We build small laboratory instruments to order, each for a single protein laboratory. These customers need a benchtop three-axis spotter in a dust hood. It takes digested protein from microplates, mixes it with matrix and sets small drops on target slides for a mass spectrometer. By hand this takes hours, samples get swapped and dust spoils the spots.

One person loads the machine from the front and leaves it running. Samples and wash contain acetonitrile and trifluoroacetic acid, so spills are normal. The needle must find the liquid's surface itself and be washed between samples. Some customers have a clean cabinet and will order the machine without its hood.

We are machinists and fitters. Our largest milling table takes 1,100 x 700 mm. Two fitters assemble every unit, so pieces must locate themselves.

| Item | Target or limit |
|---|---|
| Volume | 60 a year |
| Works cost | at most €9,000 each |
| Special tooling | at most €15,000 in all |
| Space, doors shut | 1,250 wide, 900 deep, 700 mm high (under a shelf) |
| Doors open | at most 250 mm out in front, opening at least 450 mm wide |
| Heaviest lift at installation | 50 kg, two people |
| Load | at least 5 microplates (ANSI/SLAS 1) and 10 slides of 80 x 12 x 2 mm |
| Reach | every well of a 384-well plate, in any plate position |
| Speed | 500 mm/s along the bench, 450 front to back, 300 vertical |
| Carried at the tool | 0.1 kg |
| Dosing | 1 µl drops from a 10 µl sample, placed within ±0.5 mm |
| Wash | at least 60 µl after each sample |
| Supply | 230 V, 150 W |
| Safety | opening a door, or a stop button outside the hood, cuts motor power |

## Design

**What the load and the bench leave over**

Five plates and ten slides fit in eight microplate positions: six for plates, and two for holders with six slides each. Two columns of four, at 108 and 150 mm pitch, with the rinse station and vials behind them, need a deck of 325 x 647 mm. A single row of eight at 108 mm would take 864 mm before any pump or electronics.

The needle travels 588 mm along the bench, 332 mm front to back and 126 mm vertically. The moving masses are small: about 4.5 kg along the bench, of which the head is 1.5 kg. Accuracy and access decide the layout more than force does.

**One beam at the back, nothing in front**

A moving deck would sweep 647 + 588 = 1,235 mm, which leaves no room for a pump within 1,250. A bridge on two rails needs a second rail across the loading side. I choose a fixed beam behind the deck with a cantilevered arm, and a tower at one end for pump and electronics.

The arm is a 56 x 52 mm channel. With the head 371 mm beyond its support it sags 15 x 371³ / (3 x 69,000 x 320,000) = 0.01 mm. Twist is worse, because the channel is open. The head hangs 106 mm from the shear centre, so the twist is 1,590 x 371 / (26,000 x 9,400) = 2.4 mrad. At the needle's tip, 129 mm lower when it spots, that is up to 0.3 mm sideways, and the needle sinks by 106 x 0.0024 = 0.25 mm. I accept this because the carriage must run inside the arm, and the error repeats.

The beam carries its rail, belt and flat cable in an open chamber, with a closed box behind. The box's torsion constant is 4 x 6,540² x 3 / 357 = 1.4 million mm⁴. Running the head out then moves the needle by only about 0.01 mm through beam twist.

**Belt for the long axis, screws for the short ones**

An 8 mm screw 680 mm long would whirl near 28 rev/s. With a 24 mm lead it must turn at 21, which leaves little margin. The long axis therefore gets a toothed belt at 60 mm a turn. The front-to-back screw is about 395 mm long and whirls near 80 rev/s; it needs 19.

| Axis | Rated force | Torque before losses | Motor's holding torque |
|---|---|---|---|
| Along the bench, belt | 50 N | 50 x 9.55 mm = 0.48 N m | 1.2 N m |
| Front to back, lead 24 | 70 N | 0.27 N m | 0.55 N m |
| Vertical, lead 12 | 48 N | 0.09 N m | 0.26 N m |
| Syringe, lead 2 | 120 N | 0.04 N m | 0.26 N m |

Reaching 500 mm/s in 0.1 s takes 4.5 x 5 = 23 N plus friction. Each travel axis has one profile rail: size 15 with two blocks, then 12, then 9. Encoders detect a blocked move, optical switches set home, and polyurethane buffers end each travel.

**Drops, wash and a live needle**

A 10 µl sample and 60 µl of wash don't fit in one filling of a 50 µl syringe, so I use 100 µl over 60 mm. One microlitre is 0.6 mm of plunger travel, or 60 full motor steps.

The needle's bore is 0.8 mm, and 0.25 mm only in the last 16 mm. At 60 µl/s the fine part costs 0.10 bar. Fine along its whole 240 mm it would need 1.5 bar, more than suction can give.

Leftover sample goes into a drain well. Then 75 µl flush a cup 1.8 mm wide around the needle's point. The rinse station is polypropylene, which stands the solvents. The needle senses liquid by its capacitance, so an acetal bar and guide insulate it from the metal head.

**A hood that opens within 250 mm**

A plain door of half the width would swing out nearly 500 mm, and a lifting one meets the shelf. Sliding panes would need a second track. Folding doors run in the groove that the frame's sections have anyway for the fixed panes. Open to 65°, they stand 200 mm out and leave about 535 mm clear. The price is that the two slide holders lie behind the folded near door, so the operator reaches round it.

The needle sets the height. With the slide down, it is drawn upward until its hub stands at 589 mm, under a roof whose lower face is at 606.

The hood is a separate unit, tied to the base by two bars. Customers with a cabinet leave it off. Bridging plugs in the tower's two hood sockets would keep the needle moving over a reaching hand, so these machines come with a kit that plugs in there instead: a magnet switch like the doors' for the cabinet's sash, and a latching stop button in a box for the cabinet's outside. With either unplugged, the motors stay dead.

**Pieces for 60 a year and €15,000 of tooling**

A mould for the pump's 380 mm high bezel could use up the tooling money. The bezel and hood corners are therefore printed in PA12. Six extrusion dies serve the frame, sills, door stiles, beam, arm and head housing, because long constant sections save milling on every unit. Panes are laser-cut acrylic. The tower is folded 1.5 mm steel, and the drip tray is stainless.

The base is one 914 x 610 x 25 mm aluminium plate and fits our table. Solid it weighs 37.6 kg. Pockets 20 mm deep take out 24 kg and leave ribs under the post and column; the deck's legs stand on the 5 mm skin. Without the pockets the robot would pass 50 kg.

Dowels save fitting time, but two tight ones 106 mm apart would jam when the hole distance scatters by ±0.04 mm. The column stands on one round dowel and one diamond pin. Where the beam, arm or head slips over two round dowels, its holes are reamed 0.03 to 0.05 mm larger.

Motors with their screws, rails, belt, valve, syringe, needle, supply and switches are bought.

**Leads that follow the needle**

A flat cable rolls inside the beam to a board on the carriage. The head's round cable hangs in a loop from a rod on the beam. Every motor plug differs from the 5 V plugs. A steel bulkhead separates the pump's liquids from the power supply and controller, and a leak runs out at the bezel's foot.

The outside button, both door switches and a key on the tower lie in series with a self-holding relay that feeds the motor drivers. Only a new start command closes it again.

**Building and servicing it**

Column, tower floor and wall go on the base first. Head, arm and beam are built on the bench and hung as one unit. Post, belt, pump and controller follow, then tray and deck. Four knurled wheels level the deck to the needle's travel by 4 mm either way. The hood is lowered over the robot, and its tie screws, duct and plugs are fitted last. The shelf leaves no height for that, and together they weigh 62.5 kg, so they must be joined beside it and pushed under on a slide board. The needle comes out upward after one side screw, with its lock nut, and its tube fitting are undone. The slide must be held down meanwhile, since the spring it still needs (see the trade-offs) could lift it until the needle meets the roof.

**Check against the brief**

- Volume: not shown; the hours per unit must be worked out for 60 a year. The small extrusions may have to be bought for more than one year at a time.
- Works cost: not costed; parts and hours must be priced before release. Extrusions, laser-cut sheet and bought motor-screw units serve it.
- Tooling: not costed; the six dies need quotes first. Printing instead of moulding serves it.
- Space: met, 1,111 wide over the stop button, 771 deep over the handles, 620 high, with 80 left for the slide board. Hoses need some room behind.
- Doors: met, 200 mm out and about 535 mm clear.
- Heaviest lift: to be tested by weighing; the estimates are 40 kg for the robot and 22.5 kg for the hood.
- Load: met, six plates and twelve slides.
- Reach: met. The needle covers the outermost 384-well columns and rows of all eight positions.
- Speeds: to be tested, since at 8 to 25 rev/s a stepper gives less than its holding torque.
- 0.1 kg at the tool: met, 1 N against 48 N rated.
- Dosing: to be tested. The plunger's steps are fine enough for 1 µl, but arm twist may use 0.3 of the 0.5 mm for placement.
- Wash: met, 75 µl through the cup.
- Mixing with matrix: not shown. The vials can hold matrix, but the programmed cycle draws no matrix; the mixing steps must be worked out.
- Finding the surface: to be tested with the real liquids.
- Spills: a tray lies under all the plates; its seals and the paint are to be tested with the solvents.
- Dust: not met yet. The rear pane's 46 vent holes of 20 mm are open and need a filter, and the gaps of 3 to 5 mm round the doors need brush seals.
- Supply: 230 V met. Power is to be tested: the supply delivers 150 W, so at full output the mains draw would be higher. At 85% efficiency its output may reach 150 x 0.85 = 127 W, so the controller's program must still be made to cap it there through the motor currents, which may cost acceleration.
- Safety: cutting the power is to be tested; the doors' switches and the outside button lie in one series chain for it, and in a cabinet the kit's switch and button take their places. Holding the slide up after the cut is not met yet (see the trade-offs).

Known trade-offs: acetonitrile attacks acrylic, so splashes on the panes must be wiped off at once, but the machine runs unattended. This stays open: the panes need a material that stands the solvent, such as toughened glass, and the hood's weight must then be worked out again. The vertical axis has no brake and relies on screw friction and motor detent to hold a light slide. If that slips when a door cuts the power, the needle drops on a hand; before release a spring slightly stronger than the loaded slide's weight must be added to hold it up. The slide weighs about 0.17 kg, so with 0.1 kg at the tool the spring must carry 0.27 x 9.81 = 2.6 N, say 3 N, over all 126 mm. Still to be worked out are its place in the head, clear of screw and leads, and its life, since the needle goes down at least three times for each sample. The model still lacks this spring, and also the kit for use in a cabinet. The key on the tower is out of reach with the hood shut. The hood's two plugs are alike; swapped, they still cut power but report the wrong cause. The valve's stem may need fitting by hand on some units. Pieces must locate themselves, so the pump plate still needs a seat that centres the valve; now only two screws place it.

design.py (build123d, millimetres) builds the pieces and their assembly, and ends with product, the parts list, where each made piece names the folder of its shop programs. Its other words: bodies: what moves as one, the first standing still; joins: how the copies of a body hold; joints: a tree, each at 0 in the pose drawn; stops: copies that meet at the end of a range; loops: pins that close a linkage; couples: gears, screws, belts and cables; cables: drawn only; order: each copy with the way it comes from, and how far; show: about six seconds of the product at work; bends: pressed aside as the other moves; yearly: how many are made in a year; spec: the ratings, loads, sizes and flows of such a product; drives: what moves each axis; tools: tool points with their payload. Part 1 of 5:

FILE: design.py
"""+x runs from the doors to the rear, +y from the end post to the tower. Each unit (beam, arm, head, pump, tower, deck, door) has a datum of its
own, and its pieces are drawn about that datum. A pair of numbers is a span, three pairs are a box in x, y and z."""

import functools
import math
from typing import NamedTuple

from build123d import *


X, Y, Z = Vector(1, 0, 0), Vector(0, 1, 0), Vector(0, 0, 1)
CUT = Mode.SUBTRACT
ON_FLOOR = (Align.CENTER, Align.CENTER, Align.MIN)


def facing(point, way, across=None):
    """A place whose z axis points along way."""
    return Location(Plane(point, x_dir=across, z_dir=way))


def mid(span):
    return (span[0] + span[1]) / 2


def about(centre, size):
    return centre - size / 2, centre + size / 2


def row(centre, pitch, count):
    return [centre + (k - (count - 1) / 2) * pitch for k in range(count)]


# ---------------------------------------------------------------- datums and travels
BASE = Pos(-30, 537, 45)  # middle of the base's top face
BEAM = Pos(196, 146, 254)  # the X rail's seat, at the post
ARM = Pos(162, 769, 261)  # the Y screw's axis, at the arm's root
HEAD = Pos(79, 710, 203)  # the Z screw's axis, at the housing's lower end
TOWER = Pos(-165, 834, 45)  # lower front corner of the tower's inner wall
PUMP_AT = (-79, 77, 253)
PUMP = TOWER * Pos(PUMP_AT)  # the valve's axis, on the pump plate's face
DECK = Pos(-320, 108, 118)  # near front corner of the deck's top face
X_RANGE, Y_RANGE, Z_RANGE = (-581, 7), (-327, 5), (-27, 99)
SYRINGE_RANGE, VALVE_RANGE, DOOR_OPEN = (-60, 0), (0, 120), 65  # opened further, a door's shoes would lock in their grooves
Y_LEAD, Z_LEAD, PUMP_LEAD = 24, 12, 2

# ---------------------------------------------------------------- standard sizes
PITCH = {2.5: 0.45, 3: 0.5, 4: 0.7, 5: 0.8, 6: 1, 8: 1.25, 12: 1.5, 6.35: 0.907}  # M12 is fine; 6.35 is 1/4-28 UNF
CORE = {2.5: 2.05, 3: 2.5, 4: 3.3, 5: 4.2, 6: 5, 8: 6.8, 12: 10.5, 6.35: 5.5, 2.2: 1.8, 2.9: 2.3}
CLEAR = {2.2: 2.7, 2.5: 2.9, 2.9: 3.4, 3: 3.4, 4: 4.5, 5: 5.5, 6: 6.6, 8: 9}
COUNTERBORE = {2.5: 5, 3: 6.2, 4: 8, 5: 10, 6: 11, 8: 15}
CAP_HEAD = {2.5: 4.5, 3: 5.5, 4: 7, 5: 8.5, 6: 10, 8: 13}
KEY = {2.5: 2, 3: 2.5, 4: 3, 5: 4, 6: 5, 8: 6}
NUT_HIGH = {3: 2.4, 4: 3.2, 8: 6.8}
CLINCH = {3: (4.2, 6.3, 1.5), 4: (5.4, 7.9, 2)}  # shank, body and height of a self-clinching nut
PILLAR_STUD = 6  # the male end of a hexagon standoff
LEAD_IN, COUNTERSINK = 0.3, 2.3  # the countersink in screw diameters
PRESS, BEARING_PRESS, BUSH_PRESS = 0.02, 0.015, 0.08  # interference of pins, of bearings, and of acetal bushes and collets
DIAMOND_HEAD, DIAMOND_PLAY, DIAMOND_LAND, DIAMOND_ANGLE = 10, 0.03, 1.5, 60  # a diamond pin's head bears on two lands, each between two flats at this angle
DIAMOND_COLLAR, COLLAR_RECESS = (10, 2), (12, 2.2)  # the pin is pressed down to its collar, and the piece that it locates shuts that in
DOWEL_SLIP = 0.03  # the piece that slips over two round m6 dowels is reamed so much wider
BEAM_SLIP = 0.05  # likewise the beam, whose two dowels stand further apart
PORT = 6.35  # 1/4-28 flat-bottomed fluid port
BOARD_THICK = 1.6
PLATE_FOOTPRINT, PLATE_CORNER = (85.48, 127.76), 3.2  # ANSI/SLAS 1 microplate


class Guide(NamedTuple):
    """A profile rail and its block."""
    length: float
    width: float
    high: float
    waist: float
    pitch: float
    holes: int
    screw: float
    head: float
    sink: float
    top: float
    gap: float
    block_width: float
    block_length: float
    steel_length: float
    along: tuple
    across: tuple
    deep: float


X_GUIDE = Guide(680, 15, 12.5, 11, 60, 12, 4, 7.5, 5.3, 24, 4.5, 34, 40, 23, (0,), (-13, 13), 6)
Y_GUIDE = Guide(380, 12, 8, 10, 25, 15, 3, 6, 4.5, 13, 3, 27, 45.4, 32.4, (-10, 10), (-10, 10), 3.5)
Z_GUIDE = Guide(180, 9, 6.5, 7.4, 20, 9, 3, 6, 3.5, 10, 2, 20, 28.9, 18.9, (-5, 5), (-7.5, 7.5), 3)
PUMP_GUIDE = Guide(105, 9, 6.5, 7.4, 20, 5, 3, 6, 3.5, 10, 2, 20, 39.9, 29.9, (-8, 8), (-7.5, 7.5), 3)  # preloaded


class Stepper(NamedTuple):
    """A NEMA stepper motor."""
    side: float
    length: float
    pitch: float
    hole: float
    deep: float
    pilot: float
    pilot_high: float
    shaft: float


NEMA23 = Stepper(56.4, 56, 47.14, 5.1, 5, 38.1, 1.6, 6.35)
NEMA17_LONG = Stepper(42.3, 48, 31, 3, 4.5, 22, 2, 8)
NEMA17 = Stepper(42.3, 34, 31, 3, 4.5, 22, 2, 8)
NEMA11 = Stepper(28, 51, 23, 2.5, 3.5, 22, 2, 5)
ENCODER_D, ENCODER_HIGH, CODE_WHEEL, REAR_SHAFT, REAR_SHAFT_OUT = 28, 10, 22, 5, 8
NUT_BARREL, NUT_LENGTH, NUT_FLANGE, NUT_HOLES = 10.2, 11.5, (25, 12, 3.5), (-9.5, 9.5)
NUT_SEAT = 10.8  # wide, so that the nut finds its screw before it is tightened
JOURNAL, END_BEARING, SCREW_BUSH = 5, (5, 13, 4), 9
GROMMET, BULKHEAD_GROMMET = (10, 13, 17), (20, 25, 30)  # bore, groove and rims; each passes the plugs of its leads
SENSOR, SENSOR_HOLES, SENSOR_GAP, SENSOR_DEEP = (24.5, 6.3, 10), (-9.5, 9.5), 5, 7.5  # slotted optical switch
SENSOR_BASE, STOP_D, STOP_HIGH, STOP_STUD, FLAG_OUT = 3, 8, 13, 6, 7
STOP_SEAT = 10  # a sunk buffer has room to bulge
BELT_PITCH, BELT_WIDTH, PULLEY_TEETH = 3, 9, 20  # HTD 3M
PULLEY_R = PULLEY_TEETH * BELT_PITCH / (2 * math.pi)
BELT_BACK, BELT_LAND, BELT_TOOTH = 0.8, 0.4, 1.1
PULLEY_FACE, PULLEY_FLANGE, PULLEY_HUB = 10.3, (23, 1.2), (14, 7.5)
P_CLIP, P_CLIP_BAND, P_CLIP_OFFSET = 6.5, 0.8, 6.5  # wide, thick, and from its screw to its cable

# ---------------------------------------------------------------- hood
HOOD_DEEP, HOOD_LONG, HOOD_HIGH = 750, 1080, 620
MEMBER, MEMBER_ROUND, MEMBER_WALL, SILL_HIGH = 30, 20, 2, 33
GROOVE_AT, GROOVE_WIDE, GROOVE_DEEP = 11, 5.6, 9
SPIGOT, SPIGOT_PLAY, SPIGOT_SCREW = 25, 0.2, (22, 12)  # the screw: from the outer face, from the member's end
CORNER_WALL, SCREW_BOSS = 2.5, (10, 14)  # the corners are hollow, and open through their spigots
SHORT_RAIL, LONG_RAIL, UPRIGHT = HOOD_DEEP - 2 * MEMBER, HOOD_LONG - 2 * MEMBER, HOOD_HIGH - MEMBER - SILL_HIGH
PANEL, PANEL_PLAY = 5, 0.005  # extruded acrylic, 4.75 to 5.25 thick (ISO 7823-2); it has 5 mm a metre of room to grow
VENT_D, VENT_PITCH, VENT_COUNT, VENT_ROWS = 20, 42, 23, (32, 512)
PLUG_WINDOW, PLUG_WINDOW_AT = (100, 160), (925, 185)  # behind the tower's sockets
WELL_GAP, WELL_WALL, WELL_EAR = 1.5, 2, (14, 3)  # a well from the tower through that window keeps hands out of the hood
CORNERS = [Location((x * HOOD_DEEP / 2, y * HOOD_LONG, 0), (0, 0, 90 * k)) for k, (x, y) in enumerate(((-1, 0), (1, 0), (1, 1), (-1, 1)))]
SIDES = (SHORT_RAIL, LONG_RAIL, SHORT_RAIL, LONG_RAIL)  # near, rear, far, front
SILLS = [corner * facing((MEMBER, 0, 0), X, Y) for corner in CORNERS]
TOP_RAILS = [corner * facing((MEMBER + side, 0, HOOD_HIGH), -X, Y) for corner, side in zip(CORNERS, SIDES)]
UPRIGHTS = [corner * Pos(0, 0, SILL_HIGH) for corner in CORNERS]

# Doors: x runs from the pivot to the hood's middle, y outward. The fold's axis lies inside the line from pivot to shoe,
# so the buffers on the stops in the middle of sill and rail hold each door shut past centre, whether the other is open or not.
DOOR_HIGH, DOOR_GAP, PIVOT_IN = 548, 4, 16
FOLD, FOLD_GAP, LEAF_FROM, LEAF_PAST = 232, 1, 10, 28.5
STILE, STILE_SCREWS = ((-12, 26), (-8, 4.5)), (18, 252)
HINGE, HINGE_HOLES, KNUCKLE = (40, 6, 24), (13, 29), 8
HINGE_AXIS = -PANEL / 2 - HINGE[1]
HINGE_ROWS = row(0, DOOR_HIGH - HINGE[2], 2)
SHOE_X, SHOE_HEAD, SHOE_TAB, SHOE_HOLES = about(0, 31), (-8, 0), -26, (10, -17)  # heights from the leaf's edge
SHOE_OPEN = 2 * (FOLD * math.cos(math.radians(DOOR_OPEN)) - HINGE_AXIS * math.sin(math.radians(DOOR_OPEN)))  # from the pivot
GLIDE, PIVOT_PIN_IN = (5.2, 15, 3.5), 12
DOOR_STOP, DOOR_STOP_FOOT, DOOR_STOP_HOLES = (about(0, 9), about(0, 13), (0, 11)), (18, 5), (8, 14.5)  # about the groove's middle
BUFFER_SEATS = [facing((0, y, DOOR_GAP - mid(SHOE_HEAD)), Y * y) for y in DOOR_STOP[1]]
BUFFER_HIGH = 8.5  # 10 when free, and 8 against the shoe
BUSH_D, BUSH_BORE, BUSH_FLANGE = 8, 5.2, 12
HANDLE_ROD, HANDLE_SPAN, HANDLE_OUT, HANDLE_BEND, HANDLE_THREAD, HANDLE_AT = 8, 120, 25, 14, 8, (212, -176)
DOOR_X, DOOR_Z = GROOVE_AT - HOOD_DEEP / 2, SILL_HIGH + DOOR_GAP + DOOR_HIGH / 2
DOORS = [facing((DOOR_X, MEMBER + PIVOT_IN, DOOR_Z), Z, Y), facing((DOOR_X, HOOD_LONG - MEMBER - PIVOT_IN, DOOR_Z), -Z, -Y)]
DOOR_ENDS = [Pos(0, 0, DOOR_HIGH / 2), Pos(0, 0, -DOOR_HIGH / 2) * Rot(0, 180, 0)]
TRACK_FACES = (SILL_HIGH, Z), (HOOD_HIGH - MEMBER, -Z)
DOOR_STOPS = [facing((DOOR_X, HOOD_LONG / 2, z), way, X) for z, way in TRACK_FACES]
HANDLES = [door * facing((HANDLE_AT[0], PANEL / 2, up * HANDLE_AT[1]), Y, Z) for door, up in zip(DOORS, (1, -1))]
REED, REED_EAR, REED_HOLES, REED_DOWN, MAGNET_X = (44, 9, 8), 10, (-26, 26), 25, FOLD + 66  # each door has its own switch
MAGNETS = [door * facing((MAGNET_X, -PANEL / 2, up * (DOOR_HIGH - REED[1]) / 2), -Y, X) for door, up in zip(DOORS, (1, -1))]
REEDS = [facing((MEMBER - HOOD_DEEP / 2, magnet.position.Y, HOOD_HIGH - REED_DOWN), X, Y) for magnet in MAGNETS]
HOOD_LEAD_D, RAIL_CLIPS, UPRIGHT_CLIPS, CLIP_SCREW_IN = 4, (480, 600, 840, 920, 1000), (520, 430, 340), 20  # the door switches' lead is clipped to rail and upright
LEAD_CLIPS = ([facing((MEMBER - HOOD_DEEP / 2, y, HOOD_HIGH - REED_DOWN + P_CLIP_OFFSET), X, -Z) for y in RAIL_CLIPS]
              + [facing((MEMBER - HOOD_DEEP / 2, HOOD_LONG - CLIP_SCREW_IN, z), X, -Y) for z in UPRIGHT_CLIPS])
MUSHROOM, MUSHROOM_HOLE = facing((-215, HOOD_LONG - GROOVE_AT + PANEL / 2, 230), Y, X), 22.3  # a latching stop in the far pane, beside the tower's front; IEC 60947-5-1

# ---------------------------------------------------------------- base, about BASE
BASE_SIZE, BASE_CORNER, BASE_EDGE, BASE_SKIN = (610, 914, 25), 6, 3, 5
CELL_X, CELL_WIDE, CELL_ROUND = row(0, 150, 4), 144, 10
CELL_Y = ((-449, -417), (-390, -205), (-199, -11), (11, 150), (156, 295), (322, 419))
FOOT_HIGH, FOOT_SEAT, HEAD_ROOM = 20, 5.6, 9.5
FEET = [(x, y, -BASE_SIZE[2]) for x in (-260, 230) for y in (-403, 0, 436)]
POST_FLOAT = 9.5  # the holes for the post's bolts, wide so that the post stands where the beam's length puts it
TIE, TIE_LEAD_IN, TIE_HOLES, TIE_SINK, TIE_ACCESS = ((-120, 0), about(0, 25), (-15, 0)), 1, (-110, -85), 5.5, 12  # two bars tie the hood's rear sill to the base's ribs
TIES = [Pos(HOOD_DEEP / 2 - MEMBER, BASE.position.Y + y, FOOT_HIGH) for _, y, _ in FEET[1:3]]

# ---------------------------------------------------------------- beam, post and column, about BEAM
BEAM_LONG, BEAM_X, BEAM_Z, BEAM_SLOT, BEAM_WALL = 688, (-58, 54), (-59, 71), (-30, 35), 3
BEAM_BEVELS = (8, 14)  # lower and upper front edge
WEB, WEB_PAD, X_SEAT = (-1, 3), (8, 13), (-7.5, 9.5)
MAIN_PORT, SIDE_PORTS = (35, 1), ((-32, 63), (-32, -51))
BEAM_LAND = (41, 53), (-58, -46)  # solid, for a dowel
ROD_AT, ROD_D, ROD_HIGH, ROD_BEVEL = (24, 289, BEAM_Z[1]), 8, 165, 0.7
ROD_IN, ROD_SPIGOT, ROD_RIB = 12, 7.9, (14, 18)
CLIP_HIGH, CLIP_OFFSET, CLIP_ON = 36, 10, 30
POST = (-64, 70), (-25, 0), (-209, 81)
POST_CORNER, POST_EDGE = 6, 4
POST_POCKET, POST_COVER, POST_COVER_THICK = ((-38, 44), (-18, 0), (-180, -75)), ((-58, 64), (-203, -66)), 4
ACCESS_PLATE, ACCESS_THICK = ((-58, -2), (-15, 77)), 1.5
SHEET, BEND = 1.5, 1.5
COLUMN_Y = BEAM_LONG + SHEET
COLUMN = (-68, 62), (COLUMN_Y, COLUMN_Y + 20), (-209, 103)
COLUMN_POCKET = (-52, 46), (COLUMN_Y + 5, COLUMN_Y + 20), (-178, -72)
COLUMN_PINS = [facing((x, mid(COLUMN[1]), COLUMN[2][0]), -Z, X) for x in (-56, 50)]  # a dowel places the column; a diamond pin, its lands across the line of the two, only aims it
COLUMN_PIN_IN, COLUMN_PIN_ROOM = 14, 11  # deep in the base, and in the column
BELT_X, BELT_Z, IDLER_Y, X_MOTOR_Y = -12, 42, 25, 754
RIBBON_X, RIBBON_WIDE, RIBBON_FIXED = -14, 15, 326  # the flat cable's lane, and its clamp on the beam's floor
RIBBON_CLAMP = 20, 8, 4
BELT_WINDOW, RIBBON_WINDOW = ((-20, -4), (26, 58)), (about(RIBBON_X, RIBBON_WIDE + 6), (-55, -45))
HEAD_SOCKET, SOCKET_THREAD, SOCKET_FLANGE, SOCKET_ROOM = facing((-3, BEAM_LONG, 88), -Y), 16, 20, 22  # M16 circular connector, fitted from behind
BRACKET, BRACKET_THICK = ((-58, -18), (COLUMN[1][1], COLUMN[1][1] + 75), (0, 84)), 6  # the belt runs 12 from the motor's flange
X_SHAFT = 24  # it reaches through the pulley's teeth to the set screws in the hub beyond them
COLUMN_EARTH = facing((22, COLUMN[1][1], -35), Y)
FORK, FORK_GAP, FORK_BACK = ((-23, -1), (3, 32), (30, 54)), 14.2, 9
IDLER_BEARING, IDLER_SPACER, IDLER_SHIM = (5, 11, 5), (5.1, 6.8, 3), (5.1, 6.8, 0.5)  # 685; the spacer is as long as the land between the outer rings
AXLE_HEAD, AXLE_PLAY, AXLE_LEAD_IN = (6, 3.7), 0.02, 1  # the idler's axle slips through the bearings, and only its head is pressed
IDLER_AXLE = facing((FORK[0][1], IDLER_Y, BELT_Z), X)
X_BLOCKS = (606, 650)
X_PLATE = (-34, -X_GUIDE.top), (586, 668), (-19, 35)
X_CHEEK = (-94, -34), (655, 668), (-19, 33)
BELT_FLANGE, REBATE_ROUND = ((-29, -X_GUIDE.top), (X_PLATE[1][0], 664), (19, X_PLATE[2][1])), 3.2  # the belt shoe lies in a rebate in the carriage's back
BELT_LEDGE = (-X_GUIDE.top, -2), (624, BELT_FLANGE[1][1]), (23, BELT_Z - PULLEY_R - BELT_BACK)
CLAMP_THICK, CLAMP_HOLES, CLAMP_PITCH = 4, (-7.5, 7.5), 26
ARM_BOARD, ARM_BOARD_HOLES, ARM_BOARD_DOWN = (49, 46), ((-1.5, -9), (-1.5, 15)), 10  # face up under the carriage, its sockets in the slot beside the arm
ARM_BOARD_AT = Pos(mid(X_PLATE[0]) - ARM_BOARD_HOLES[0][0], 625, X_PLATE[2][0] - ARM_BOARD_DOWN - BOARD_THICK)
RIBBON_U, RIBBON_CLAMP_V = RIBBON_X - ARM_BOARD_AT.position.X, -12
ARM_PLUGS = {"ribbon": (RIBBON_U, 1), "motor": (-17, -17.5), "encoder": (-6.2, -19.4), "home": (1.4, -19.4)}
LOOM_CLIP, LOOM_D = facing((X_PLATE[0][0], 595.5, -9), -X, -Y), 5  # it holds the arm's leads on the carriage
X_SENSOR = facing((-29, COLUMN_Y, -12), -Y, Z)  # on the column, sunk in a window of the wall
X_STOP = facing((-29, BEAM_LONG, 14), -Y)
X_OUTER_STOP = facing((mid(X_PLATE[0]), X_PLATE[1][0] + X_RANGE[0] - STOP_HIGH, -10), Y)  # sunk in the post
X_SENSOR_LEAD = facing((-46, BEAM_LONG, -12), -Y)
X_RAIL = facing((0, BEAM_LONG / 2, 0), -X, Y)
X_MOTOR = facing((BRACKET[0][1] - BRACKET_THICK, X_MOTOR_Y, BELT_Z), X, Y)

# ---------------------------------------------------------------- arm, about ARM
ARM_LONG, ARM_Y, ARM_HIGH, ARM_ROUND = 466, (-24, 32), 52, 2
ARM_ROOM, ARM_SLOT, Y_SEAT = ((-22, 24.5), (-22, 22)), (-16, 18), (25, (-13, 1))
ARM_CAP, ARM_CAP_BEVEL = 16, 5
Y_RAIL_Z, Y_BLOCK_X, Y_MOTOR_X, MOTOR_PLATE = -7, -104, -63, 8
Y_CARRIAGE = (-120, -89), (-30.5, Y_SEAT[0] - Y_GUIDE.top), (-13.5, 17)
Y_CARRIAGE_FOOT = 5, -21  # thickness on the block, lower edge
Y_RAIL = facing((-264, Y_SEAT[0], Y_RAIL_Z), -Y, X)
Y_BLOCK = facing((Y_BLOCK_X, Y_SEAT[0], Y_RAIL_Z), -Y, X)
Y_MOTOR = facing((Y_MOTOR_X, 0, 0), -X, Y)
Y_NUT = facing((Y_CARRIAGE[0][0], 0, 0), -X, Z)
SENSOR_OFF, STOP_OFF, PLATE_SCREWS = 15, 15.5, (-7, 7)
Y_SENSOR = facing((Y_MOTOR_X - MOTOR_PLATE, 0, SENSOR_OFF), -X, Y)
Y_STOP = facing((Y_MOTOR_X - MOTOR_PLATE, -STOP_OFF, 0), -X)
Y_OUTER_STOP = facing((Y_CARRIAGE[0][0] + Y_RANGE[0] - STOP_HIGH, -14, 0), X)  # sunk in the bearing plate, it meets the carriage beside the nut

# ---------------------------------------------------------------- head, about HEAD
HOUSING, HOUSING_ROOM, HOUSING_ROUND = (56, 48, 269), (44, 43), 3
HOUSING_SLOT, HOUSING_LINES, FRONT_LINES, HOUSING_SCREWS = (12, (8, 190)), (-16, 4), (-16, -10, 10, 16), (25, 19.5)
SLOT_ROUND = 4.5
WIRE_GROOVE, WIRE_HOLE, WIRE_HOLE_D = ((-25.5, -21), (-15, -8)), (-14, 62), 10
Z_SEAT = HOUSING_ROOM[0] / 2 + 1, (-Z_GUIDE.width / 2, Z_GUIDE.width / 2 + 0.5)  # the rail lies against this groove's shoulder
HEAD_CAP, HEAD_GLAND_X = 6, 12
HEAD_BOARD, HEAD_BOARD_HOLES, HEAD_BOARD_DOWN = (38, 34), ((0, -13), (0, 13)), 18  # it hangs under the cap
HEAD_PLUGS = {"cable": (0, -3), "motor": (-11, 12.5), "encoder": (11, 12.5), "home": (11, -12.5), "level": (-11, -12.5)}
MOUNT, MOUNT_GROOVE = ((-37, 28), (24, 30), (0, 102)), 1.5
Z_BLOCK_Z, Z_MOTOR_Z = 50, 202
Z_BACK = (7.5, Z_SEAT[0] - Z_GUIDE.top), (-12, 12), (40, 64)
Z_SHELF = (-20, Z_BACK[0][1]), (-14, 19), (64, 82)
Z_RAIL = facing((Z_SEAT[0], 0, 94), -X, Z)
Z_BLOCK = facing((Z_SEAT[0], 0, Z_BLOCK_Z), -X, Z)
Z_MOTOR = facing((0, 0, Z_MOTOR_Z), -Z, X)
Z_NUT = facing((0, 0, Z_SHELF[2][0]), -Z, Y)
Z_SENSOR = facing((0, SENSOR_OFF, Z_MOTOR_Z - MOTOR_PLATE), -Z, X)
Z_STOP = facing((-STOP_OFF, 0, Z_MOTOR_Z - MOTOR_PLATE), -Z)
Z_LOW_STOP = Pos(8, 12, 0)
NEEDLE_X, NEEDLE_D, NEEDLE_TIP, NEEDLE_SHANK, NEEDLE_SCREW_Z = -51, 2.5, -59, 4, 160
NEEDLE_BORE, NEEDLE_POINT, POINT_BORE = 0.8, 16, 0.25  # only the point is fine: 0.12 bar draw 60 microlitres a second
BAR_KEY, KEYWAY_LEAD_IN = (8, 2.5, 2), 0.4  # wide, high, and deep in the carriage: the key aims the needle
BAR, BAR_TONGUE, BAR_WINDOW = ((-63, -30), (-9, 5), (82, 171)), ((-36, Z_SHELF[0][0] + BAR_KEY[2]), (-5, 5), Z_SHELF[2]), ((-58, -36), (94, 148))
BAR_BORE = 2.7  # it centres the needle; the guide in the foot stands clear, and wipes nothing off it
LIMITER, LIMITER_PRESS, LIMITER_LONG = (3.2, 4.5), 0.05, BAR_TONGUE[0][1] - BAR_TONGUE[0][0]  # steel sleeves in the tongue take the screws' force
NEEDLE_CLAMP, CLAMP_ROUND, CLAMP_PRESS, TERMINAL_X = ((-59, -35), BAR[1], about(NEEDLE_SCREW_Z, 11)), 3.2, 0.04, -41  # a brass block in the bar
LEAD_GRIP = -47, 138  # a washer nips the level lead on the bar, as on the fork
HEAD_FOOT, HEAD_FOOT_NOSE = 8, (-79, 8)
GUIDE_THREAD, GUIDE_RELIEF, GUIDE_BORE, GUIDE_FUNNEL, GUIDE_FLANGE, GUIDE_BEVEL = 8, (6.2, 2), 4, 7, (12, 3), 0.8
TUBE_FORK_Y, TUBE_FORK_LEGS, TUBE_FORK_BRIDGE = (-24, -12), (((-79, -58), 97), ((-44, -29), 72)), 7
KNOB_X, KNOB_Z, KNOB_WASHER = -73, (54, 90), (3.2, 12, 1.5)
TUBE_D, LEVEL_LEAD_D = 1.6, 1
FORK_VEES = (KNOB_Z[0] - 4, 1.8), (KNOB_Z[1] - 4, 1.1)  # height and depth: a washer that seats on the fork nips tube or lead by 0.1
BAR_VEE = LEAD_GRIP[1] - 4, FORK_VEES[1][1]
TOUCH_PIN = -73, 0
BOX, BOX_WALL, BOX_ROUND, BOX_EAR = ((-22, 22), (-62, -24), (17, 78)), 2, 5, 3
BOX_PORTS, BOX_PORT_D, LEAD_SLEEVE = ((-32, 70), (-46, 40)), 2.5, (LEVEL_LEAD_D, 3, 9)
LEVEL_BOARD, LEVEL_HOLES = (36, 52), ((-13, -21), (13, 21))
HEAD_BOARD_AT = Pos(0, 0, HOUSING[2] - HEAD_BOARD_DOWN - BOARD_THICK)
LEVEL_AT = facing((0, -54, mid(BOX[2])), Y, X)
LEVEL_PLUGS = {"J1": (-3, -19), "J2": (3, 19)}

# ---------------------------------------------------------------- tower, about TOWER
TOWER_LONG, TOWER_WIDE, TOWER_HIGH, PLINTH = 427, 154, 380, 20
FLANGE, FLANGE_Z, FLOOR_RIM = 18, (45, 370), 40
BULKHEAD_TOP, BULKHEAD_LEADS = 374, facing((0, 77, 295), -X, Y)  # steel between the pump's liquids and the electrics
LUG = 10, 16  # thick and high
FLOOR_NOTCH = 290, 24  # where the column stands
BEZEL_DEEP, BEZEL_KNEE, BEZEL_CROWN, BEZEL_FACET, BEZEL_WALL, BEZEL_LIFT = 85, 325, 35, (12, 22), 2.5, 1
RECESS, RECESS_WIDE, PUMP_WINDOW = (35, 287), 90, (54, (52, 270))
SLIDER_WINDOW = 32, (65, 169)  # the window is wider on the side of the pump's rail
BEZEL_LINES, SEAM, SEAM_AT = (306, 321), (1.2, 0.8), 48  # the seams are so wide and deep; the upright ones lie so far from the middle
BEZEL_SLOT, BEZEL_SLOT_AT = (10, 2.5), (29, 299)
SUMP_HIGH, WEEP = 16, (8, 3)  # a leak stays in the bezel's foot and runs out at the front
SLOPE = facing((-(BEZEL_DEEP + BEZEL_CROWN) / 2, TOWER_WIDE / 2, (BEZEL_KNEE + TOWER_HIGH) / 2), (BEZEL_KNEE - TOWER_HIGH, 0, BEZEL_DEEP - BEZEL_CROWN), -Y)
KEY_PANEL, DISPLAY_WINDOW, DISPLAY_AT, STOP_KEY_AT = (88, 62, 1), (38, 14), (8, 12), (0, -17)
DISPLAY, DISPLAY_HOLES, DISPLAY_FRAME, DISPLAY_IN = (58, 32), (53, 27), (45, 24, 5), 8  # 0802 module
RAIL_X, RAIL_Z, RAIL_OUT, RAIL_D, RAIL_OVER = (22, 389), 364, 20, 8, 11
RAIL_LONG, RAIL_BOSS, RAIL_BEVEL, RAIL_TAIL = RAIL_X[1] - RAIL_X[0] + 2 * RAIL_OVER, (22, 30), 1.5, (45, 4)
SUPPLY, SUPPLY_HOLES, SUPPLY_AT = (159, 97, 30), (117, 77), (130, 85, SHEET)
CONTROLLER, CONTROLLER_HOLES, STANDOFF = (200, 130), [(u, v) for u in (-95, 0, 95) for v in (-60, 60)], 10
CONTROLLER_AT = facing((140, STANDOFF, 235), Y, X)
DRIVERS = {"valve": -82, "pump": -54, "head": -26, "arm": 20, "x": 52}
PLUGS = {name: (u + {"head": 7.5, "arm": 3}.get(name, 0), -56) for name, u in DRIVERS.items()} | {
    "pump encoder": (-81, 57), "pump home": (-65, 57), "valve encoder": (-48, 57), "panel": (-30, 57), "stop": (-15, 57), "door": (16, 57), "serial": (32, 57), "bus": (52, 57),
    "supply": (76, 56), "fan": (80, -56), "x encoder": (93, -36), "x home": (93, -18)}
REAR = {name: facing((TOWER_LONG, y, z), X, Y) for name, (y, z) in
        {"inlet": (105, 90), "serial": (68, 165), "bus": (68, 200), "fan": (88, 310), "earth": (60, 125)}.items()}
WELL_SCREWS = (57, 90), (125, 175)
INLET_CUT, INLET_HOLES = (27.5, 47.5), (-20, 20)  # IEC 60320 C14
DSUB_CUT, DSUB_HOLES = (19.5, 11), (-12.5, 12.5)  # D-sub, shell size E
FAN, FAN_HOLES, FAN_FLANGE = (60, 25), 50, 4
HOOD_SOCKETS = {name: facing((-40, TOWER_WIDE, z), Y, X) for name, z in (("door", 300), ("stop", 270))}  # in the bezel's side, a hand's reach from the far door
SOCKET_HOLE, SOCKET_NOSE, HOOD_PLUG = 12.3, (9, 8), (13, 30)
COVER_EARTH, FLOOR_EARTH, EARTH_BARE = (330, TOWER_WIDE, 125), Pos(340, 60, SHEET), 16  # the metal is left bare so wide round each earth point
VENT_SLOT, VENT_SLOTS = (4, 50), [(x, 110) for x in row(130, 12, 12)]

# ---------------------------------------------------------------- syringe pump, about PUMP
PUMP_PLATE, PUMP_SLOT = ((0, 6), (-37, 37), (-203, 25)), (10, (-184, -106))
PUMP_SCREW_X, PUMP_RAIL_Y, PUMP_SEAT_X = 30, 18, 5
PUMP_SHELF, PUMP_FLOOR = ((6, 54), (-25, 25), (-80, -72)), ((6, 44), (-25, 25), (-200, -192))
SLIDER = (PUMP_SEAT_X + PUMP_GUIDE.top, 53), (-12, 31), (-119, -93)
FINGER = (-19, SLIDER[0][0]), (-4.5, 4.5), (-119, -111)
FINGER_ROOT = 3.2
SYRINGE_X, VALVE_D, VALVE_DEEP, VALVE_ROTOR, PORT_FLOOR = -14, 38, 24, 12, 11
VALVE_STEM, VALVE_TANG = 8, (4, 10, 3)  # a steel stem takes the motor's flat, and turns the rotor by a tang
TUBE_CLIP, TUBE_CLIPS = (14, 12, 6), [facing((0, 26, z), -X, Z) for z in (-125, -145)]
PUMP_RAIL = facing((PUMP_SEAT_X, PUMP_RAIL_Y, mid(SLIDER[2]) + mid(SYRINGE_RANGE)), X, Z)
PUMP_BLOCK = facing((PUMP_SEAT_X, PUMP_RAIL_Y, mid(SLIDER[2])), X, Z)
PUMP_MOTOR = facing((PUMP_SCREW_X, 0, PUMP_SHELF[2][1]), -Z, X)
PUMP_NUT = facing((PUMP_SCREW_X, 0, SLIDER[2][0]), -Z, X)
PUMP_SENSOR = facing((49, 0, PUMP_SHELF[2][0]), -Z, Y)
PUMP_STOP, PUMP_LOW_STOP = facing((PUMP_SCREW_X, 17, PUMP_SHELF[2][0]), -Z), Pos(PUMP_SCREW_X, 17, PUMP_FLOOR[2][1])
VALVE_MOTOR = facing((PUMP_PLATE[0][1], 0, 0), -X, Y)
VALVE_PORTS = [Pos(SYRINGE_X, 0, 0) * Rot(turn, 0, 0) * Pos(0, 0, PORT_FLOOR) for turn in (180, 60, -60)]  # syringe, needle, reservoir

# ---------------------------------------------------------------- deck, about DECK
DECK_SIZE, DECK_UP, DECK_NOTCH = (325, 647, 6), 73, (222, 376)
NESTS = [(x, y) for y in row(319, 150, 4) for x in (63, 171)]
NEST, NEST_ROUND, NEST_DEEP, NEST_LEAD_IN = (85.9, 128.2), 3.2, 2.5, 1.2
NEST_RELIEF, NEST_LAND, CORNER_IN = 0.5, 9, 2.2  # a plate is located only near its corners, where ANSI/SLAS 1 holds it to 0.25
HOLDER_PINS, PIN_PLAY = row(0, 90, 2), 0.1
NEST_POST, NEST_BEVEL = (18, 4.5), 2.5
NEST_POSTS = [(x - NEST[0] / 2 + 2, y + NEST[1] / 2 + NEST_POST[0] / 2 + 0.2) for x, y in NESTS[2:]]
LEGS = (10, 102), (10, 552), (270, 262), (200, 618)
TRAY, TRAY_HIGH, TRAY_THICK, TRAY_POST = ((-11, 389), (28, 632)), 22, 1, (364, 612)
LEG_HIGH, LEG_STEM, LEG_FOOT, LEG_WHEEL = DECK_UP - DECK_SIZE[2] - TRAY_THICK, 12, (18, 8), (30, (30, 36))
LEG_THREAD, LEG_STUD, LEG_RELIEF, LEG_BEVEL, WHEEL_THREAD = 8, (18, 44), (6.2, 3), 0.8, 18  # each wheel levels the deck to the needle's travel by 4 either way
LEG_THREADS = 8, 12  # deep at the top and at the foot
HOLDER_HIGH, SLIDE, SLIDE_PLAY, SLIDE_PITCH, SLIDE_COUNT = 16.5, (80, 12, 2), 0.1, 20, 6
HOLDER_CHANNEL = 16, 20, 6  # from the middle, wide, deep
HOLDER_REBATE = 5, 6  # wide, deep
TIP_RECESS = 26, 2.5  # long, deep: pressed down at this end, a slide tips up at the other
RINSE, RINSE_CUP, RINSE_DRAIN, RINSE_OUT = ((258, 298), (312, 338), (0, 20)), 269, 281, 8
BASIN_WALL, BASIN_DEEP, BASIN_ROUND, DRAIN_WELL, DRAIN_BORE = 3, 7, 5, (8, 6.3), 3.2  # the well: wide, and its floor, at the foot of the barb's bore
CHIMNEY, CUP, CUP_MOUTH = (5, 18), (1.8, 10), 3  # wide and high; wide and deep: the cup holds 23 microlitres round the needle's point
DIP = 3  # the level board stops the needle so far under a liquid's surface
TUBE_BLOCK = (222, 254), (308, 332), (0, 12)
VIAL_RACK, VIALS, VIAL, VIAL_IN = ((235, 317), (346, 372), (0, 12)), row(276, 12, 3), (8, 40), 9


# ---------------------------------------------------------------- fastenings
class Fix(NamedTuple):
    """Like fasteners that make one joint: each seat lies under a head, with its z axis away from the work."""
    kind: str
    d: float
    length: float
    seats: list
    bodies: list

    @property
    def name(self):
        return f"{self.kind} M{self.d}" if not self.length else f"{self.kind} {'M' * (self.kind not in ('Tapping screw', 'Dowel', 'Diamond pin'))}{self.d}x{self.length}"


FIXES = []


def fix(kind, d, length, places, way, points, body="frame"):
    """Enters a set of fasteners in the parts list."""
    places = places if isinstance(places, list) else [places]
    bodies = body if isinstance(body, list) else [body] * len(places)
    FIXES.append(Fix(kind, d, length, [place * facing(p, way) for place in places for p in points], [b for b in bodies for _ in points]))
    return FIXES[-1]


def stacked(screw, grip, *kinds):
    """Washers, tags and nuts, one upon the other on a screw that has passed grip."""
    sets = []
    for kind in kinds:
        sets.append(fix(kind, screw.d, 0, screw.seats[0], -Z, [(0, 0, -grip)], screw.bodies[0]))
        grip += RINGS.get(kind) or NUT_HIGH[screw.d]
    return sets


def square(pitch, z, other=None):
    return [(u * pitch / 2, v * (other or pitch) / 2, z) for u in (-1, 1) for v in (-1, 1)]


def terminal_screw(d, length, place, body="frame"):
    """A serrated washer that bites into the metal, a ring terminal on it, and their screw."""
    return [fix(kind, d, long, place, Z, [(0, 0, z)], body) for kind, long, z in ((LOCK, 0, 0), (TAG, 0, RINGS[LOCK]), (BUTTON, length, TERMINAL_GRIP))]


def rail_holes(guide):
    return [(u, 0, guide.high - guide.sink) for u in row(0, guide.pitch, guide.holes)]


def block_holes(guide, over):
    return [(u, v, guide.top + over) for u in guide.along for v in guide.across]


CAP, BUTTON, FLAT, SET, TAPPER, DOWEL, THUMB = "Cap screw", "Button screw", "Countersunk screw", "Set screw", "Tapping screw", "Dowel", "Thumb screw"
NUT, PRESS_NUT, INSERT, SPACER, JACK, LOCK, TAG = "Nut", "Clinch nut", "Insert", "Standoff", "Jack post", "Lock washer", "Ring terminal"
STUD, PILLAR, WASHER, DIAMOND = "Clinch stud", "Hexagon standoff", "Washer", "Diamond pin"
RINGS = {LOCK: 0.5, TAG: 0.8, WASHER: 0.5}  # thickness
TERMINAL_GRIP = RINGS[TAG] + RINGS[LOCK]
ARM_BODY, HEAD_BODY, SLIDE_BODY, PLUNGER_BODY = "arm", "head", "needle slide", "plunger"
OUTER, INNER = ["near outer leaf", "far outer leaf"], ["near inner leaf", "far inner leaf"]

# Base and gantry. Every screw of gantry, arm, head and pump that goes into metal is set with removable thread locker.
UNDER, POST_MID, COLUMN_MID = POST[2][0] - BASE_SIZE[2], mid(POST[1]), mid(COLUMN[1])
foot_screws = fix(CAP, 6, 16, BASE, -Z, [(x, y, z - FOOT_SEAT) for x, y, z in FEET])
post_bolts = fix(CAP, 8, 30, BEAM, -Z, [(x, POST_MID, UNDER + 9) for x in (-36, 42)])
column_bolts = fix(CAP, 8, 30, BEAM, -Z, [(x, COLUMN_MID, UNDER + 9) for x in (-36, 32)])
column_dowel = fix(DOWEL, 6, 24, BEAM * COLUMN_PINS[0], Z, [(0, 0, COLUMN_PIN_IN)])
column_diamond = fix(DIAMOND, 6, 24, BEAM * COLUMN_PINS[1], Z, [(0, 0, COLUMN_PIN_IN + COLLAR_RECESS[1] - DIAMOND_COLLAR[1])])
post_main = fix(CAP, 8, 30, BEAM, -Y, [(MAIN_PORT[0], -14, MAIN_PORT[1])])
post_side = fix(CAP, 5, 30, BEAM, -Y, [(SIDE_PORTS[0][0], -18, SIDE_PORTS[0][1])])
beam_dowel = fix(DOWEL, 5, 20, BEAM, Y, [(SIDE_PORTS[1][0], 8, SIDE_PORTS[1][1])])
column_main = fix(CAP, 8, 30, BEAM, Y, [(MAIN_PORT[0], COLUMN_Y + 11, MAIN_PORT[1])])
column_side = fix(CAP, 5, 25, BEAM, Y, [(x, COLUMN_Y + 11, z) for x, z in SIDE_PORTS])
root_dowels = fix(DOWEL, 5, 20, BEAM, -Y, [(x, COLUMN_Y - 10, z) for x, z in ((ROD_AT[0], BEAM_Z[1] - ROD_RIB[1] / 2), map(mid, BEAM_LAND))])
post_cover_screws = fix(CAP, 4, 25, BEAM, -Y, [(x, -21, -97) for x in (-50, 56)])
access_screws = fix(BUTTON, 4, 10, BEAM, -Y, [(x, POST[1][0] - ACCESS_THICK, z) for x in (-48, -12) for z in (-7, 69)])
tension_screws = fix(CAP, 4, 30, BEAM, -Y, [(BELT_X, -19, z) for z in row(BELT_Z, 14, 2)])
lock_screws = fix(SET, 4, 12, BEAM, -Y, [(x, FORK[1][0] - 12, BELT_Z) for x in row(BELT_X, 14, 2)])
bracket_screws = fix(CAP, 5, 16, BEAM, Y, [(BRACKET[0][0] + 16, BRACKET[1][0] + BRACKET_THICK, z) for z in row(BELT_Z, 70, 2)])
x_motor_screws = fix(CAP, 4, 10, BEAM * X_MOTOR, -Z, square(NEMA23.pitch, -NEMA23.deep))
x_rail_screws = fix(CAP, 4, 14, BEAM * X_RAIL, Z, rail_holes(X_GUIDE))
x_block_screws = fix(CAP, 4, 10, [BEAM * facing((0, y, 0), -X, Y) for y in X_BLOCKS], Z, block_holes(X_GUIDE, 5), ARM_BODY)
CLAMP = Pos(BELT_X, mid(BELT_LEDGE[1]), BELT_LEDGE[2][1] + BELT_BACK + BELT_LAND)
clamp_screws = fix(CAP, 3, 12, BEAM * CLAMP, Z, [(u, v, CLAMP_THICK) for u in CLAMP_HOLES for v in row(0, CLAMP_PITCH, 2)], ARM_BODY)
belt_shoe_screws = fix(CAP, 3, 10, BEAM, -X, [(X_PLATE[0][0], 592.5, z) for z in row(mid(BELT_FLANGE[2]), 7, 2)], ARM_BODY)
x_flag = fix(DOWEL, 2.5, 16, BEAM, Y, [(X_SENSOR.position.X, X_PLATE[1][1] + FLAG_OUT + SHEET, X_SENSOR.position.Z)], ARM_BODY)
arm_pillars = fix(PILLAR, 3, ARM_BOARD_DOWN, BEAM * ARM_BOARD_AT, -Z, [(u, v, BOARD_THICK + ARM_BOARD_DOWN) for u, v in ARM_BOARD_HOLES], ARM_BODY)
arm_board_screws = fix(BUTTON, 3, 6, BEAM * ARM_BOARD_AT, -Z, [(u, v, 0) for u, v in ARM_BOARD_HOLES], ARM_BODY)
loom_screw = fix(BUTTON, 3, 8, BEAM * LOOM_CLIP, Z, [(0, 0, 2 * P_CLIP_BAND)], ARM_BODY)
SENSOR_SEATS = [(u, 0, SENSOR_BASE) for u in SENSOR_HOLES]
x_sensor_screws = fix(BUTTON, 3, 8, BEAM * X_SENSOR, Z, SENSOR_SEATS)
column_earth = terminal_screw(4, 10, BEAM * COLUMN_EARTH)
tie_bolts = fix(CAP, 5, 20, TIES, -Z, [(x, 0, TIE[2][0] + TIE_SINK) for x in TIE_HOLES])
tie_screws = fix(BUTTON, 5, 16, TIES, X, [(MEMBER_WALL, 0, mid(TIE[2]))])

# Arm
cheek_screws = fix(CAP, 5, 20, ARM, Y, [(x, ARM_Y[1] + 13, z) for x in (-50, -12) for z in (-16, 16)], ARM_BODY)
cheek_dowels = fix(DOWEL, 4, 20, ARM, Y, [(x, ARM_Y[1] + 13, 0) for x in (-50, -12)], ARM_BODY)
y_rail_screws = fix(CAP, 3, 10, ARM * Y_RAIL, Z, rail_holes(Y_GUIDE), ARM_BODY)
y_plate_screws = fix(FLAT, 3, 14, ARM, Y, [(Y_MOTOR_X - MOTOR_PLATE / 2, ARM_Y[1], z) for z in PLATE_SCREWS], ARM_BODY)
y_end_screws = fix(FLAT, 3, 14, ARM, Y, [(MOTOR_PLATE / 2 - ARM_LONG, ARM_Y[1], z) for z in PLATE_SCREWS], ARM_BODY)
MOTOR_SEATS = square(NEMA17.pitch, 4.5)
y_motor_screws = fix(CAP, 3, 8, ARM * Y_MOTOR, Z, MOTOR_SEATS, ARM_BODY)
y_sensor_screws = fix(BUTTON, 3, 8, ARM * Y_SENSOR, Z, SENSOR_SEATS, ARM_BODY)
arm_cap_screws = fix(TAPPER, 2.9, 16, ARM, X, [(MOTOR_PLATE - ARM_LONG, -14, z) for z in (-14, 14)], ARM_BODY)
y_block_screws = fix(BUTTON, 3, 8, ARM * Y_BLOCK, Z, block_holes(Y_GUIDE, Y_CARRIAGE_FOOT[0]), HEAD_BODY)
NUT_SEATS = [(u, 0, NUT_FLANGE[2]) for u in NUT_HOLES]
y_nut_screws = fix(CAP, 3, 8, ARM * Y_NUT, Z, NUT_SEATS, HEAD_BODY)
y_flag = fix(DOWEL, 2.5, 14, ARM, X, [(Y_CARRIAGE[0][1] + FLAG_OUT, 0, SENSOR_OFF)], HEAD_BODY)
mount_screws = fix(FLAT, 4, 12, ARM, -Y, [(Y_BLOCK_X + u, -35, z) for u, z in ((-10, -8), (10, -8), (0, 11))], HEAD_BODY)

# Head
housing_screws = fix(CAP, 3, 12, HEAD, Y, [(x * HOUSING_SCREWS[0], MOUNT[1][1], z) for x in (-1, 1) for z in (22, 94)], HEAD_BODY)

mount_dowels = fix(DOWEL, 3, 12, HEAD, Y, [(x * HOUSING_SCREWS[0], MOUNT[1][1], z) for x, z in ((1, 34), (-1, 82))], HEAD_BODY)
foot_dowels = fix(DOWEL, 3, 12, HEAD, Z, [(x * HOUSING_SCREWS[0], -10 * x, 6) for x in (-1, 1)], HEAD_BODY)
z_rail_screws = fix(CAP, 3, 8, HEAD * Z_RAIL, Z, rail_holes(Z_GUIDE), HEAD_BODY)
z_plate_screws = fix(FLAT, 3, 12, HEAD, X, [(HOUSING[0] / 2, y, Z_MOTOR_Z - MOTOR_PLATE / 2) for y in PLATE_SCREWS], HEAD_BODY)
z_motor_screws = fix(CAP, 3, 8, HEAD * Z_MOTOR, Z, MOTOR_SEATS, HEAD_BODY)
z_sensor_screws = fix(BUTTON, 3, 8, HEAD * Z_SENSOR, Z, SENSOR_SEATS, HEAD_BODY)
head_cap_screws = fix(BUTTON, 3, 12, HEAD, Z, square(2 * HOUSING_SCREWS[0], HOUSING[2] + HEAD_CAP, 2 * HOUSING_SCREWS[1]), HEAD_BODY)
head_pillars = fix(PILLAR, 3, HEAD_BOARD_DOWN, HEAD, -Z, [(u, v, HOUSING[2]) for u, v in HEAD_BOARD_HOLES], HEAD_BODY)
head_board_screws = fix(BUTTON, 3, 6, HEAD * HEAD_BOARD_AT, -Z, [(u, v, 0) for u, v in HEAD_BOARD_HOLES], HEAD_BODY)
head_foot_screws = fix(BUTTON, 3, 14, HEAD, -Z, square(2 * HOUSING_SCREWS[0], -HEAD_FOOT, 2 * HOUSING_SCREWS[1]), HEAD_BODY)
tube_fork_screws = fix(BUTTON, 3, 16, HEAD, -Z, [(mid(leg), mid(TUBE_FORK_Y), -HEAD_FOOT) for leg, _ in TUBE_FORK_LEGS], HEAD_BODY)
knobs = fix(THUMB, 3, 10, HEAD, -Y, [(KNOB_X, TUBE_FORK_Y[0] - KNOB_WASHER[2], z) for z in KNOB_Z], HEAD_BODY)
touch_pin = fix(DOWEL, 3, 32, HEAD, Z, [(*TOUCH_PIN, 0)], HEAD_BODY)
box_screws = fix(BUTTON, 3, 10, HEAD, -Y, [(x * HOUSING_SCREWS[0], BOX[1][1] - BOX_EAR, z) for x in (-1, 1) for z in row(mid(BOX[2]), 49, 2)], HEAD_BODY)
blank_screw = fix(BUTTON, 3, 4, HEAD, -Y, [(-HOUSING_SCREWS[0], -HOUSING[1] / 2, 255)], HEAD_BODY)  # it blanks a spare thread
level_screws = fix(TAPPER, 2.2, 6.5, HEAD * LEVEL_AT, Z, [(u, v, BOARD_THICK) for u, v in LEVEL_HOLES], HEAD_BODY)
z_block_screws = fix(FLAT, 3, 8, HEAD * Z_BLOCK, Z, block_holes(Z_GUIDE, Z_BACK[0][1] - Z_BACK[0][0]), SLIDE_BODY)
z_nut_screws = fix(CAP, 3, 8, HEAD * Z_NUT, Z, NUT_SEATS, SLIDE_BODY)
z_flag = fix(DOWEL, 2.5, 14, HEAD, Z, [(0, SENSOR_OFF, Z_SHELF[2][1] + FLAG_OUT)], SLIDE_BODY)
bar_washers = fix(WASHER, 3, 0, HEAD, -X, [(BAR_TONGUE[0][0], 0, z) for z in row(mid(BAR_TONGUE[2]) - 1.5, 7, 2)], SLIDE_BODY)
bar_screws = fix(CAP, 3, 25, bar_washers.seats, Z, [(0, 0, RINGS[WASHER])], SLIDE_BODY)
needle_screw = fix(BUTTON, 3, 12, HEAD, -Y, [(NEEDLE_X, -NEEDLE_SHANK / 2 - 12, NEEDLE_SCREW_Z)], SLIDE_BODY)
needle_nut = fix(NUT, 3, 0, HEAD, -Y, [(NEEDLE_X, NEEDLE_CLAMP[1][0], NEEDLE_SCREW_Z)], SLIDE_BODY)  # it locks the screw against the clamp's face
level_terminal = terminal_screw(3, 6, HEAD * facing((TERMINAL_X, NEEDLE_CLAMP[1][0], NEEDLE_SCREW_Z), -Y), SLIDE_BODY)
grip_screw = fix(BUTTON, 3, 8, HEAD, -Y, [(LEAD_GRIP[0], BAR[1][0] - KNOB_WASHER[2], LEAD_GRIP[1])], SLIDE_BODY)

# Tower
INSIDE = TOWER_WIDE - SHEET
supply_washers = fix(LOCK, 3, 0, TOWER * Pos(SUPPLY_AT), -Z, square(SUPPLY_HOLES[0], -SHEET, SUPPLY_HOLES[1]))  # they bond the floor to the earthed case
supply_screws = fix(BUTTON, 3, 4, supply_washers.seats, Z, [(0, 0, RINGS[LOCK])])  # the supply allows a screw 2 deep
floor_screws = fix(BUTTON, 4, 6, TOWER, Z, [(x, y, SHEET) for x in (25, 260) for y in (36, 111)])
WALL_X, COVER_X, RIM_Z, COVER_Z, LUG_X = (40, 150), (40, 210, 380), 30, (80, 330), 10
wall_screws = fix(BUTTON, 4, 6, TOWER, -Y, [(x, 0, RIM_Z) for x in WALL_X])
wall_nuts = fix(PRESS_NUT, 4, 0, TOWER, Y, [(x, 2 * SHEET, RIM_Z) for x in WALL_X])
rear_screw = fix(BUTTON, 4, 6, TOWER, X, [(TOWER_LONG, 90, RIM_Z)])
rear_nut = fix(PRESS_NUT, 4, 0, TOWER, -X, [(TOWER_LONG - 2 * SHEET, 90, RIM_Z)])
well_screws = fix(BUTTON, 4, 8, TOWER, X, [(TOWER_LONG + WELL_EAR[1], y, z) for y, z in WELL_SCREWS])
well_nuts = fix(PRESS_NUT, 4, 0, TOWER, -X, [(TOWER_LONG - SHEET, y, z) for y, z in WELL_SCREWS])
COVER_LOW, COVER_REAR = [(x, RIM_Z) for x in COVER_X], [(TOWER_LONG - 11, z) for z in COVER_Z]
cover_screws = fix(BUTTON, 4, 6, TOWER, Y, [(x, TOWER_WIDE, z) for x, z in COVER_LOW + COVER_REAR + [(LUG_X, z) for z in COVER_Z]])
rim_nuts = fix(PRESS_NUT, 4, 0, TOWER, -Y, [(x, INSIDE - SHEET, z) for x, z in COVER_LOW])
return_nuts = fix(PRESS_NUT, 4, 0, TOWER, -Y, [(x, INSIDE - SHEET, z) for x, z in COVER_REAR])
lug_inserts = fix(INSERT, 4, 6, TOWER, Y, [(LUG_X, INSIDE, z) for z in COVER_Z])
BEZEL_BOSSES = [(14, z) for z in (70, 200, 340)]
bezel_screws = fix(BUTTON, 4, 6, TOWER, X, [(SHEET, y, z) for y, z in BEZEL_BOSSES])
bezel_inserts = fix(INSERT, 4, 6, TOWER, X, [(0, y, z) for y, z in BEZEL_BOSSES])
standoffs = fix(SPACER, 3, STANDOFF, TOWER * CONTROLLER_AT, Z, [(u, v, -STANDOFF) for u, v in CONTROLLER_HOLES])
controller_screws = fix(BUTTON, 3, 8, TOWER * CONTROLLER_AT, Z, [(u, v, BOARD_THICK) for u, v in CONTROLLER_HOLES])
RAIL_BRACKETS = [TOWER * facing((x, 0, RAIL_Z), -Y, X) for x in RAIL_X]
rail_boss_screws = fix(BUTTON, 4, 10, RAIL_BRACKETS, -Z, [(0, 0, -SHEET)])
rail_tail_screws = fix(BUTTON, 4, 8, RAIL_BRACKETS, Z, [(0, -RAIL_TAIL[0], RAIL_TAIL[1])])
rail_nuts = fix(PRESS_NUT, 4, 0, RAIL_BRACKETS, -Z, [(0, -RAIL_TAIL[0], -SHEET)])
rail_set_screws = fix(SET, 4, 6, RAIL_BRACKETS, Z, [(0, 0, RAIL_OUT + RAIL_D / 2 + 6)])
inlet_screws = fix(FLAT, 3, 8, TOWER * REAR["inlet"], Z, [(u, 0, 3) for u in INLET_HOLES])
inlet_nuts = fix(PRESS_NUT, 3, 0, TOWER * REAR["inlet"], -Z, [(u, 0, -SHEET) for u in INLET_HOLES])
DSUBS = [TOWER * REAR[name] for name in ("serial", "bus")]
dsub_posts = fix(JACK, 3, 6, DSUBS, Z, [(u, 0, 0) for u in DSUB_HOLES])
fan_screws = fix(BUTTON, 4, 10, TOWER * REAR["fan"], Z, square(FAN_HOLES, 0))
fan_nuts = fix(NUT, 4, 0, TOWER * REAR["fan"], -Z, square(FAN_HOLES, -SHEET - FAN_FLANGE))
earth_stud = fix(STUD, 4, 16, TOWER * REAR["earth"], Z, [(0, 0, 0)])
earth_stack = stacked(earth_stud, SHEET, LOCK, TAG, NUT, TAG, TAG, TAG, TAG, LOCK, NUT)  # the first washer bites bare steel; the inlet's earth has its own nut; then those of supply, cover, column and base, under a locked nut
floor_earth = terminal_screw(4, 8, TOWER * FLOOR_EARTH)  # through the floor into a bare thread of the base
cover_stud = fix(STUD, 4, 12, TOWER, Y, [COVER_EARTH])
cover_stack = stacked(cover_stud, SHEET, LOCK, TAG, NUT)
display_screws = fix(TAPPER, 2.2, 6.5, TOWER * SLOPE * Pos(DISPLAY_AT), -Z, square(DISPLAY_HOLES[0], -DISPLAY_IN - BOARD_THICK, DISPLAY_HOLES[1]))

# Pump
PUMP_CORNERS = [(y, z) for y in (-32, 32) for z in (-196, 18)]
pump_screws = fix(BUTTON, 3, 10, PUMP, -X, [(0, y, z) for y, z in PUMP_CORNERS])
pump_inserts = fix(INSERT, 3, 5, PUMP, -X, [(PUMP_PLATE[0][1], y, z) for y, z in PUMP_CORNERS])
shelf_screws = fix(FLAT, 3, 12, PUMP, -X, [(0, y, mid(PUMP_SHELF[2])) for y in (-8, 8)])
pump_floor_screws = fix(FLAT, 3, 12, PUMP, -X, [(0, y, mid(PUMP_FLOOR[2])) for y in (-16, 16)])
pump_motor_screws = fix(CAP, 3, 8, PUMP * PUMP_MOTOR, Z, MOTOR_SEATS)
pump_rail_screws = fix(CAP, 3, 8, PUMP * PUMP_RAIL, Z, rail_holes(PUMP_GUIDE))
pump_block_screws = fix(CAP, 3, 8, PUMP * PUMP_BLOCK, Z, block_holes(PUMP_GUIDE, 5.5), PLUNGER_BODY)
pump_sensor_screws = fix(BUTTON, 3, 8, PUMP * PUMP_SENSOR, Z, SENSOR_SEATS)
valve_motor_screws = fix(CAP, 2.5, 6, PUMP * VALVE_MOTOR, Z, square(NEMA11.pitch, 3.2))
valve_screws = fix(CAP, 3, 25, PUMP, -X, [(-20, y, 0) for y in (-14, 14)])
pump_nut_screws = fix(CAP, 3, 8, PUMP * PUMP_NUT, Z, NUT_SEATS, PLUNGER_BODY)
pump_flag = fix(DOWEL, 2.5, 14, PUMP, Z, [(PUMP_SENSOR.position.X, 0, SLIDER[2][1] + FLAG_OUT)], PLUNGER_BODY)
plunger_screw = fix(THUMB, 3, 12, PUMP, -Z, [(SYRINGE_X, 0, FINGER[2][0])], PLUNGER_BODY)

# Deck. The tray's screws and the legs' feet are bedded in silicone.
tray_screws = fix(BUTTON, 4, 6, DECK, Z, [(354, y, TRAY_THICK - DECK_UP) for y in (162, 242)])
tray_post = fix(PILLAR, 4, 30, DECK, Z, [(*TRAY_POST, TRAY_THICK - DECK_UP)])
leg_bolts = fix(CAP, 6, 16, DECK, -Z, [(x, y, -DECK_UP - BASE_SKIN) for x, y in LEGS])
LEG_PLACES = [DECK * Pos(x, y, TRAY_THICK - DECK_UP) for x, y in LEGS]
leg_nuts = fix(NUT, LEG_THREAD, 0, LEG_PLACES, Z, [(0, 0, LEG_WHEEL[1][0] - NUT_HIGH[LEG_THREAD])])
holder_pins = fix(DOWEL, 4, 8, DECK, Z, [(x, y + v, 8 - DECK_SIZE[2]) for x, y in NESTS[:2] for v in HOLDER_PINS])
deck_screws = fix(FLAT, 4, 12, DECK, Z, [(x, y, 0) for x, y in LEGS])
nest_screws = fix(FLAT, 4, 10, DECK, Z, [(x, y, NEST_POST[1]) for x, y in NEST_POSTS])
rinse_screws = fix(BUTTON, 3, 14, DECK, -Z, [(RINSE[0][0] + 5, y, -DECK_SIZE[2]) for y in row(mid(RINSE[1]), 16, 2)])
tube_block_screws = fix(BUTTON, 3, 16, DECK, Z, [(x, mid(TUBE_BLOCK[1]), TUBE_BLOCK[2][1]) for x in row(mid(TUBE_BLOCK[0]), 21, 2)])
rack_screws = fix(THUMB, 4, 16, DECK, Z, [(x, mid(VIAL_RACK[1]), VIAL_RACK[2][1]) for x in row(mid(VIAL_RACK[0]), 60, 2)])

# Hood
def member_screws(places, lengths, high):
    return [place * Pos(SPIGOT_SCREW[0], high, z) for place, length in zip(places, lengths) for z in (SPIGOT_SCREW[1], length - SPIGOT_SCREW[1])]


sill_screws = fix(TAPPER, 2.9, 9.5, member_screws(SILLS, SIDES, SILL_HIGH), Y, [(0, 0, 0)])
top_rail_screws = fix(TAPPER, 2.9, 9.5, member_screws(TOP_RAILS, SIDES, MEMBER), Y, [(0, 0, 0)])
upright_screws = fix(TAPPER, 2.9, 9.5, member_screws(UPRIGHTS, [UPRIGHT] * 4, MEMBER), Y, [(0, 0, 0)])
reed_screws = fix(TAPPER, 2.2, 6.5, REEDS, Z, [(u, 0, 2) for u in REED_HOLES])
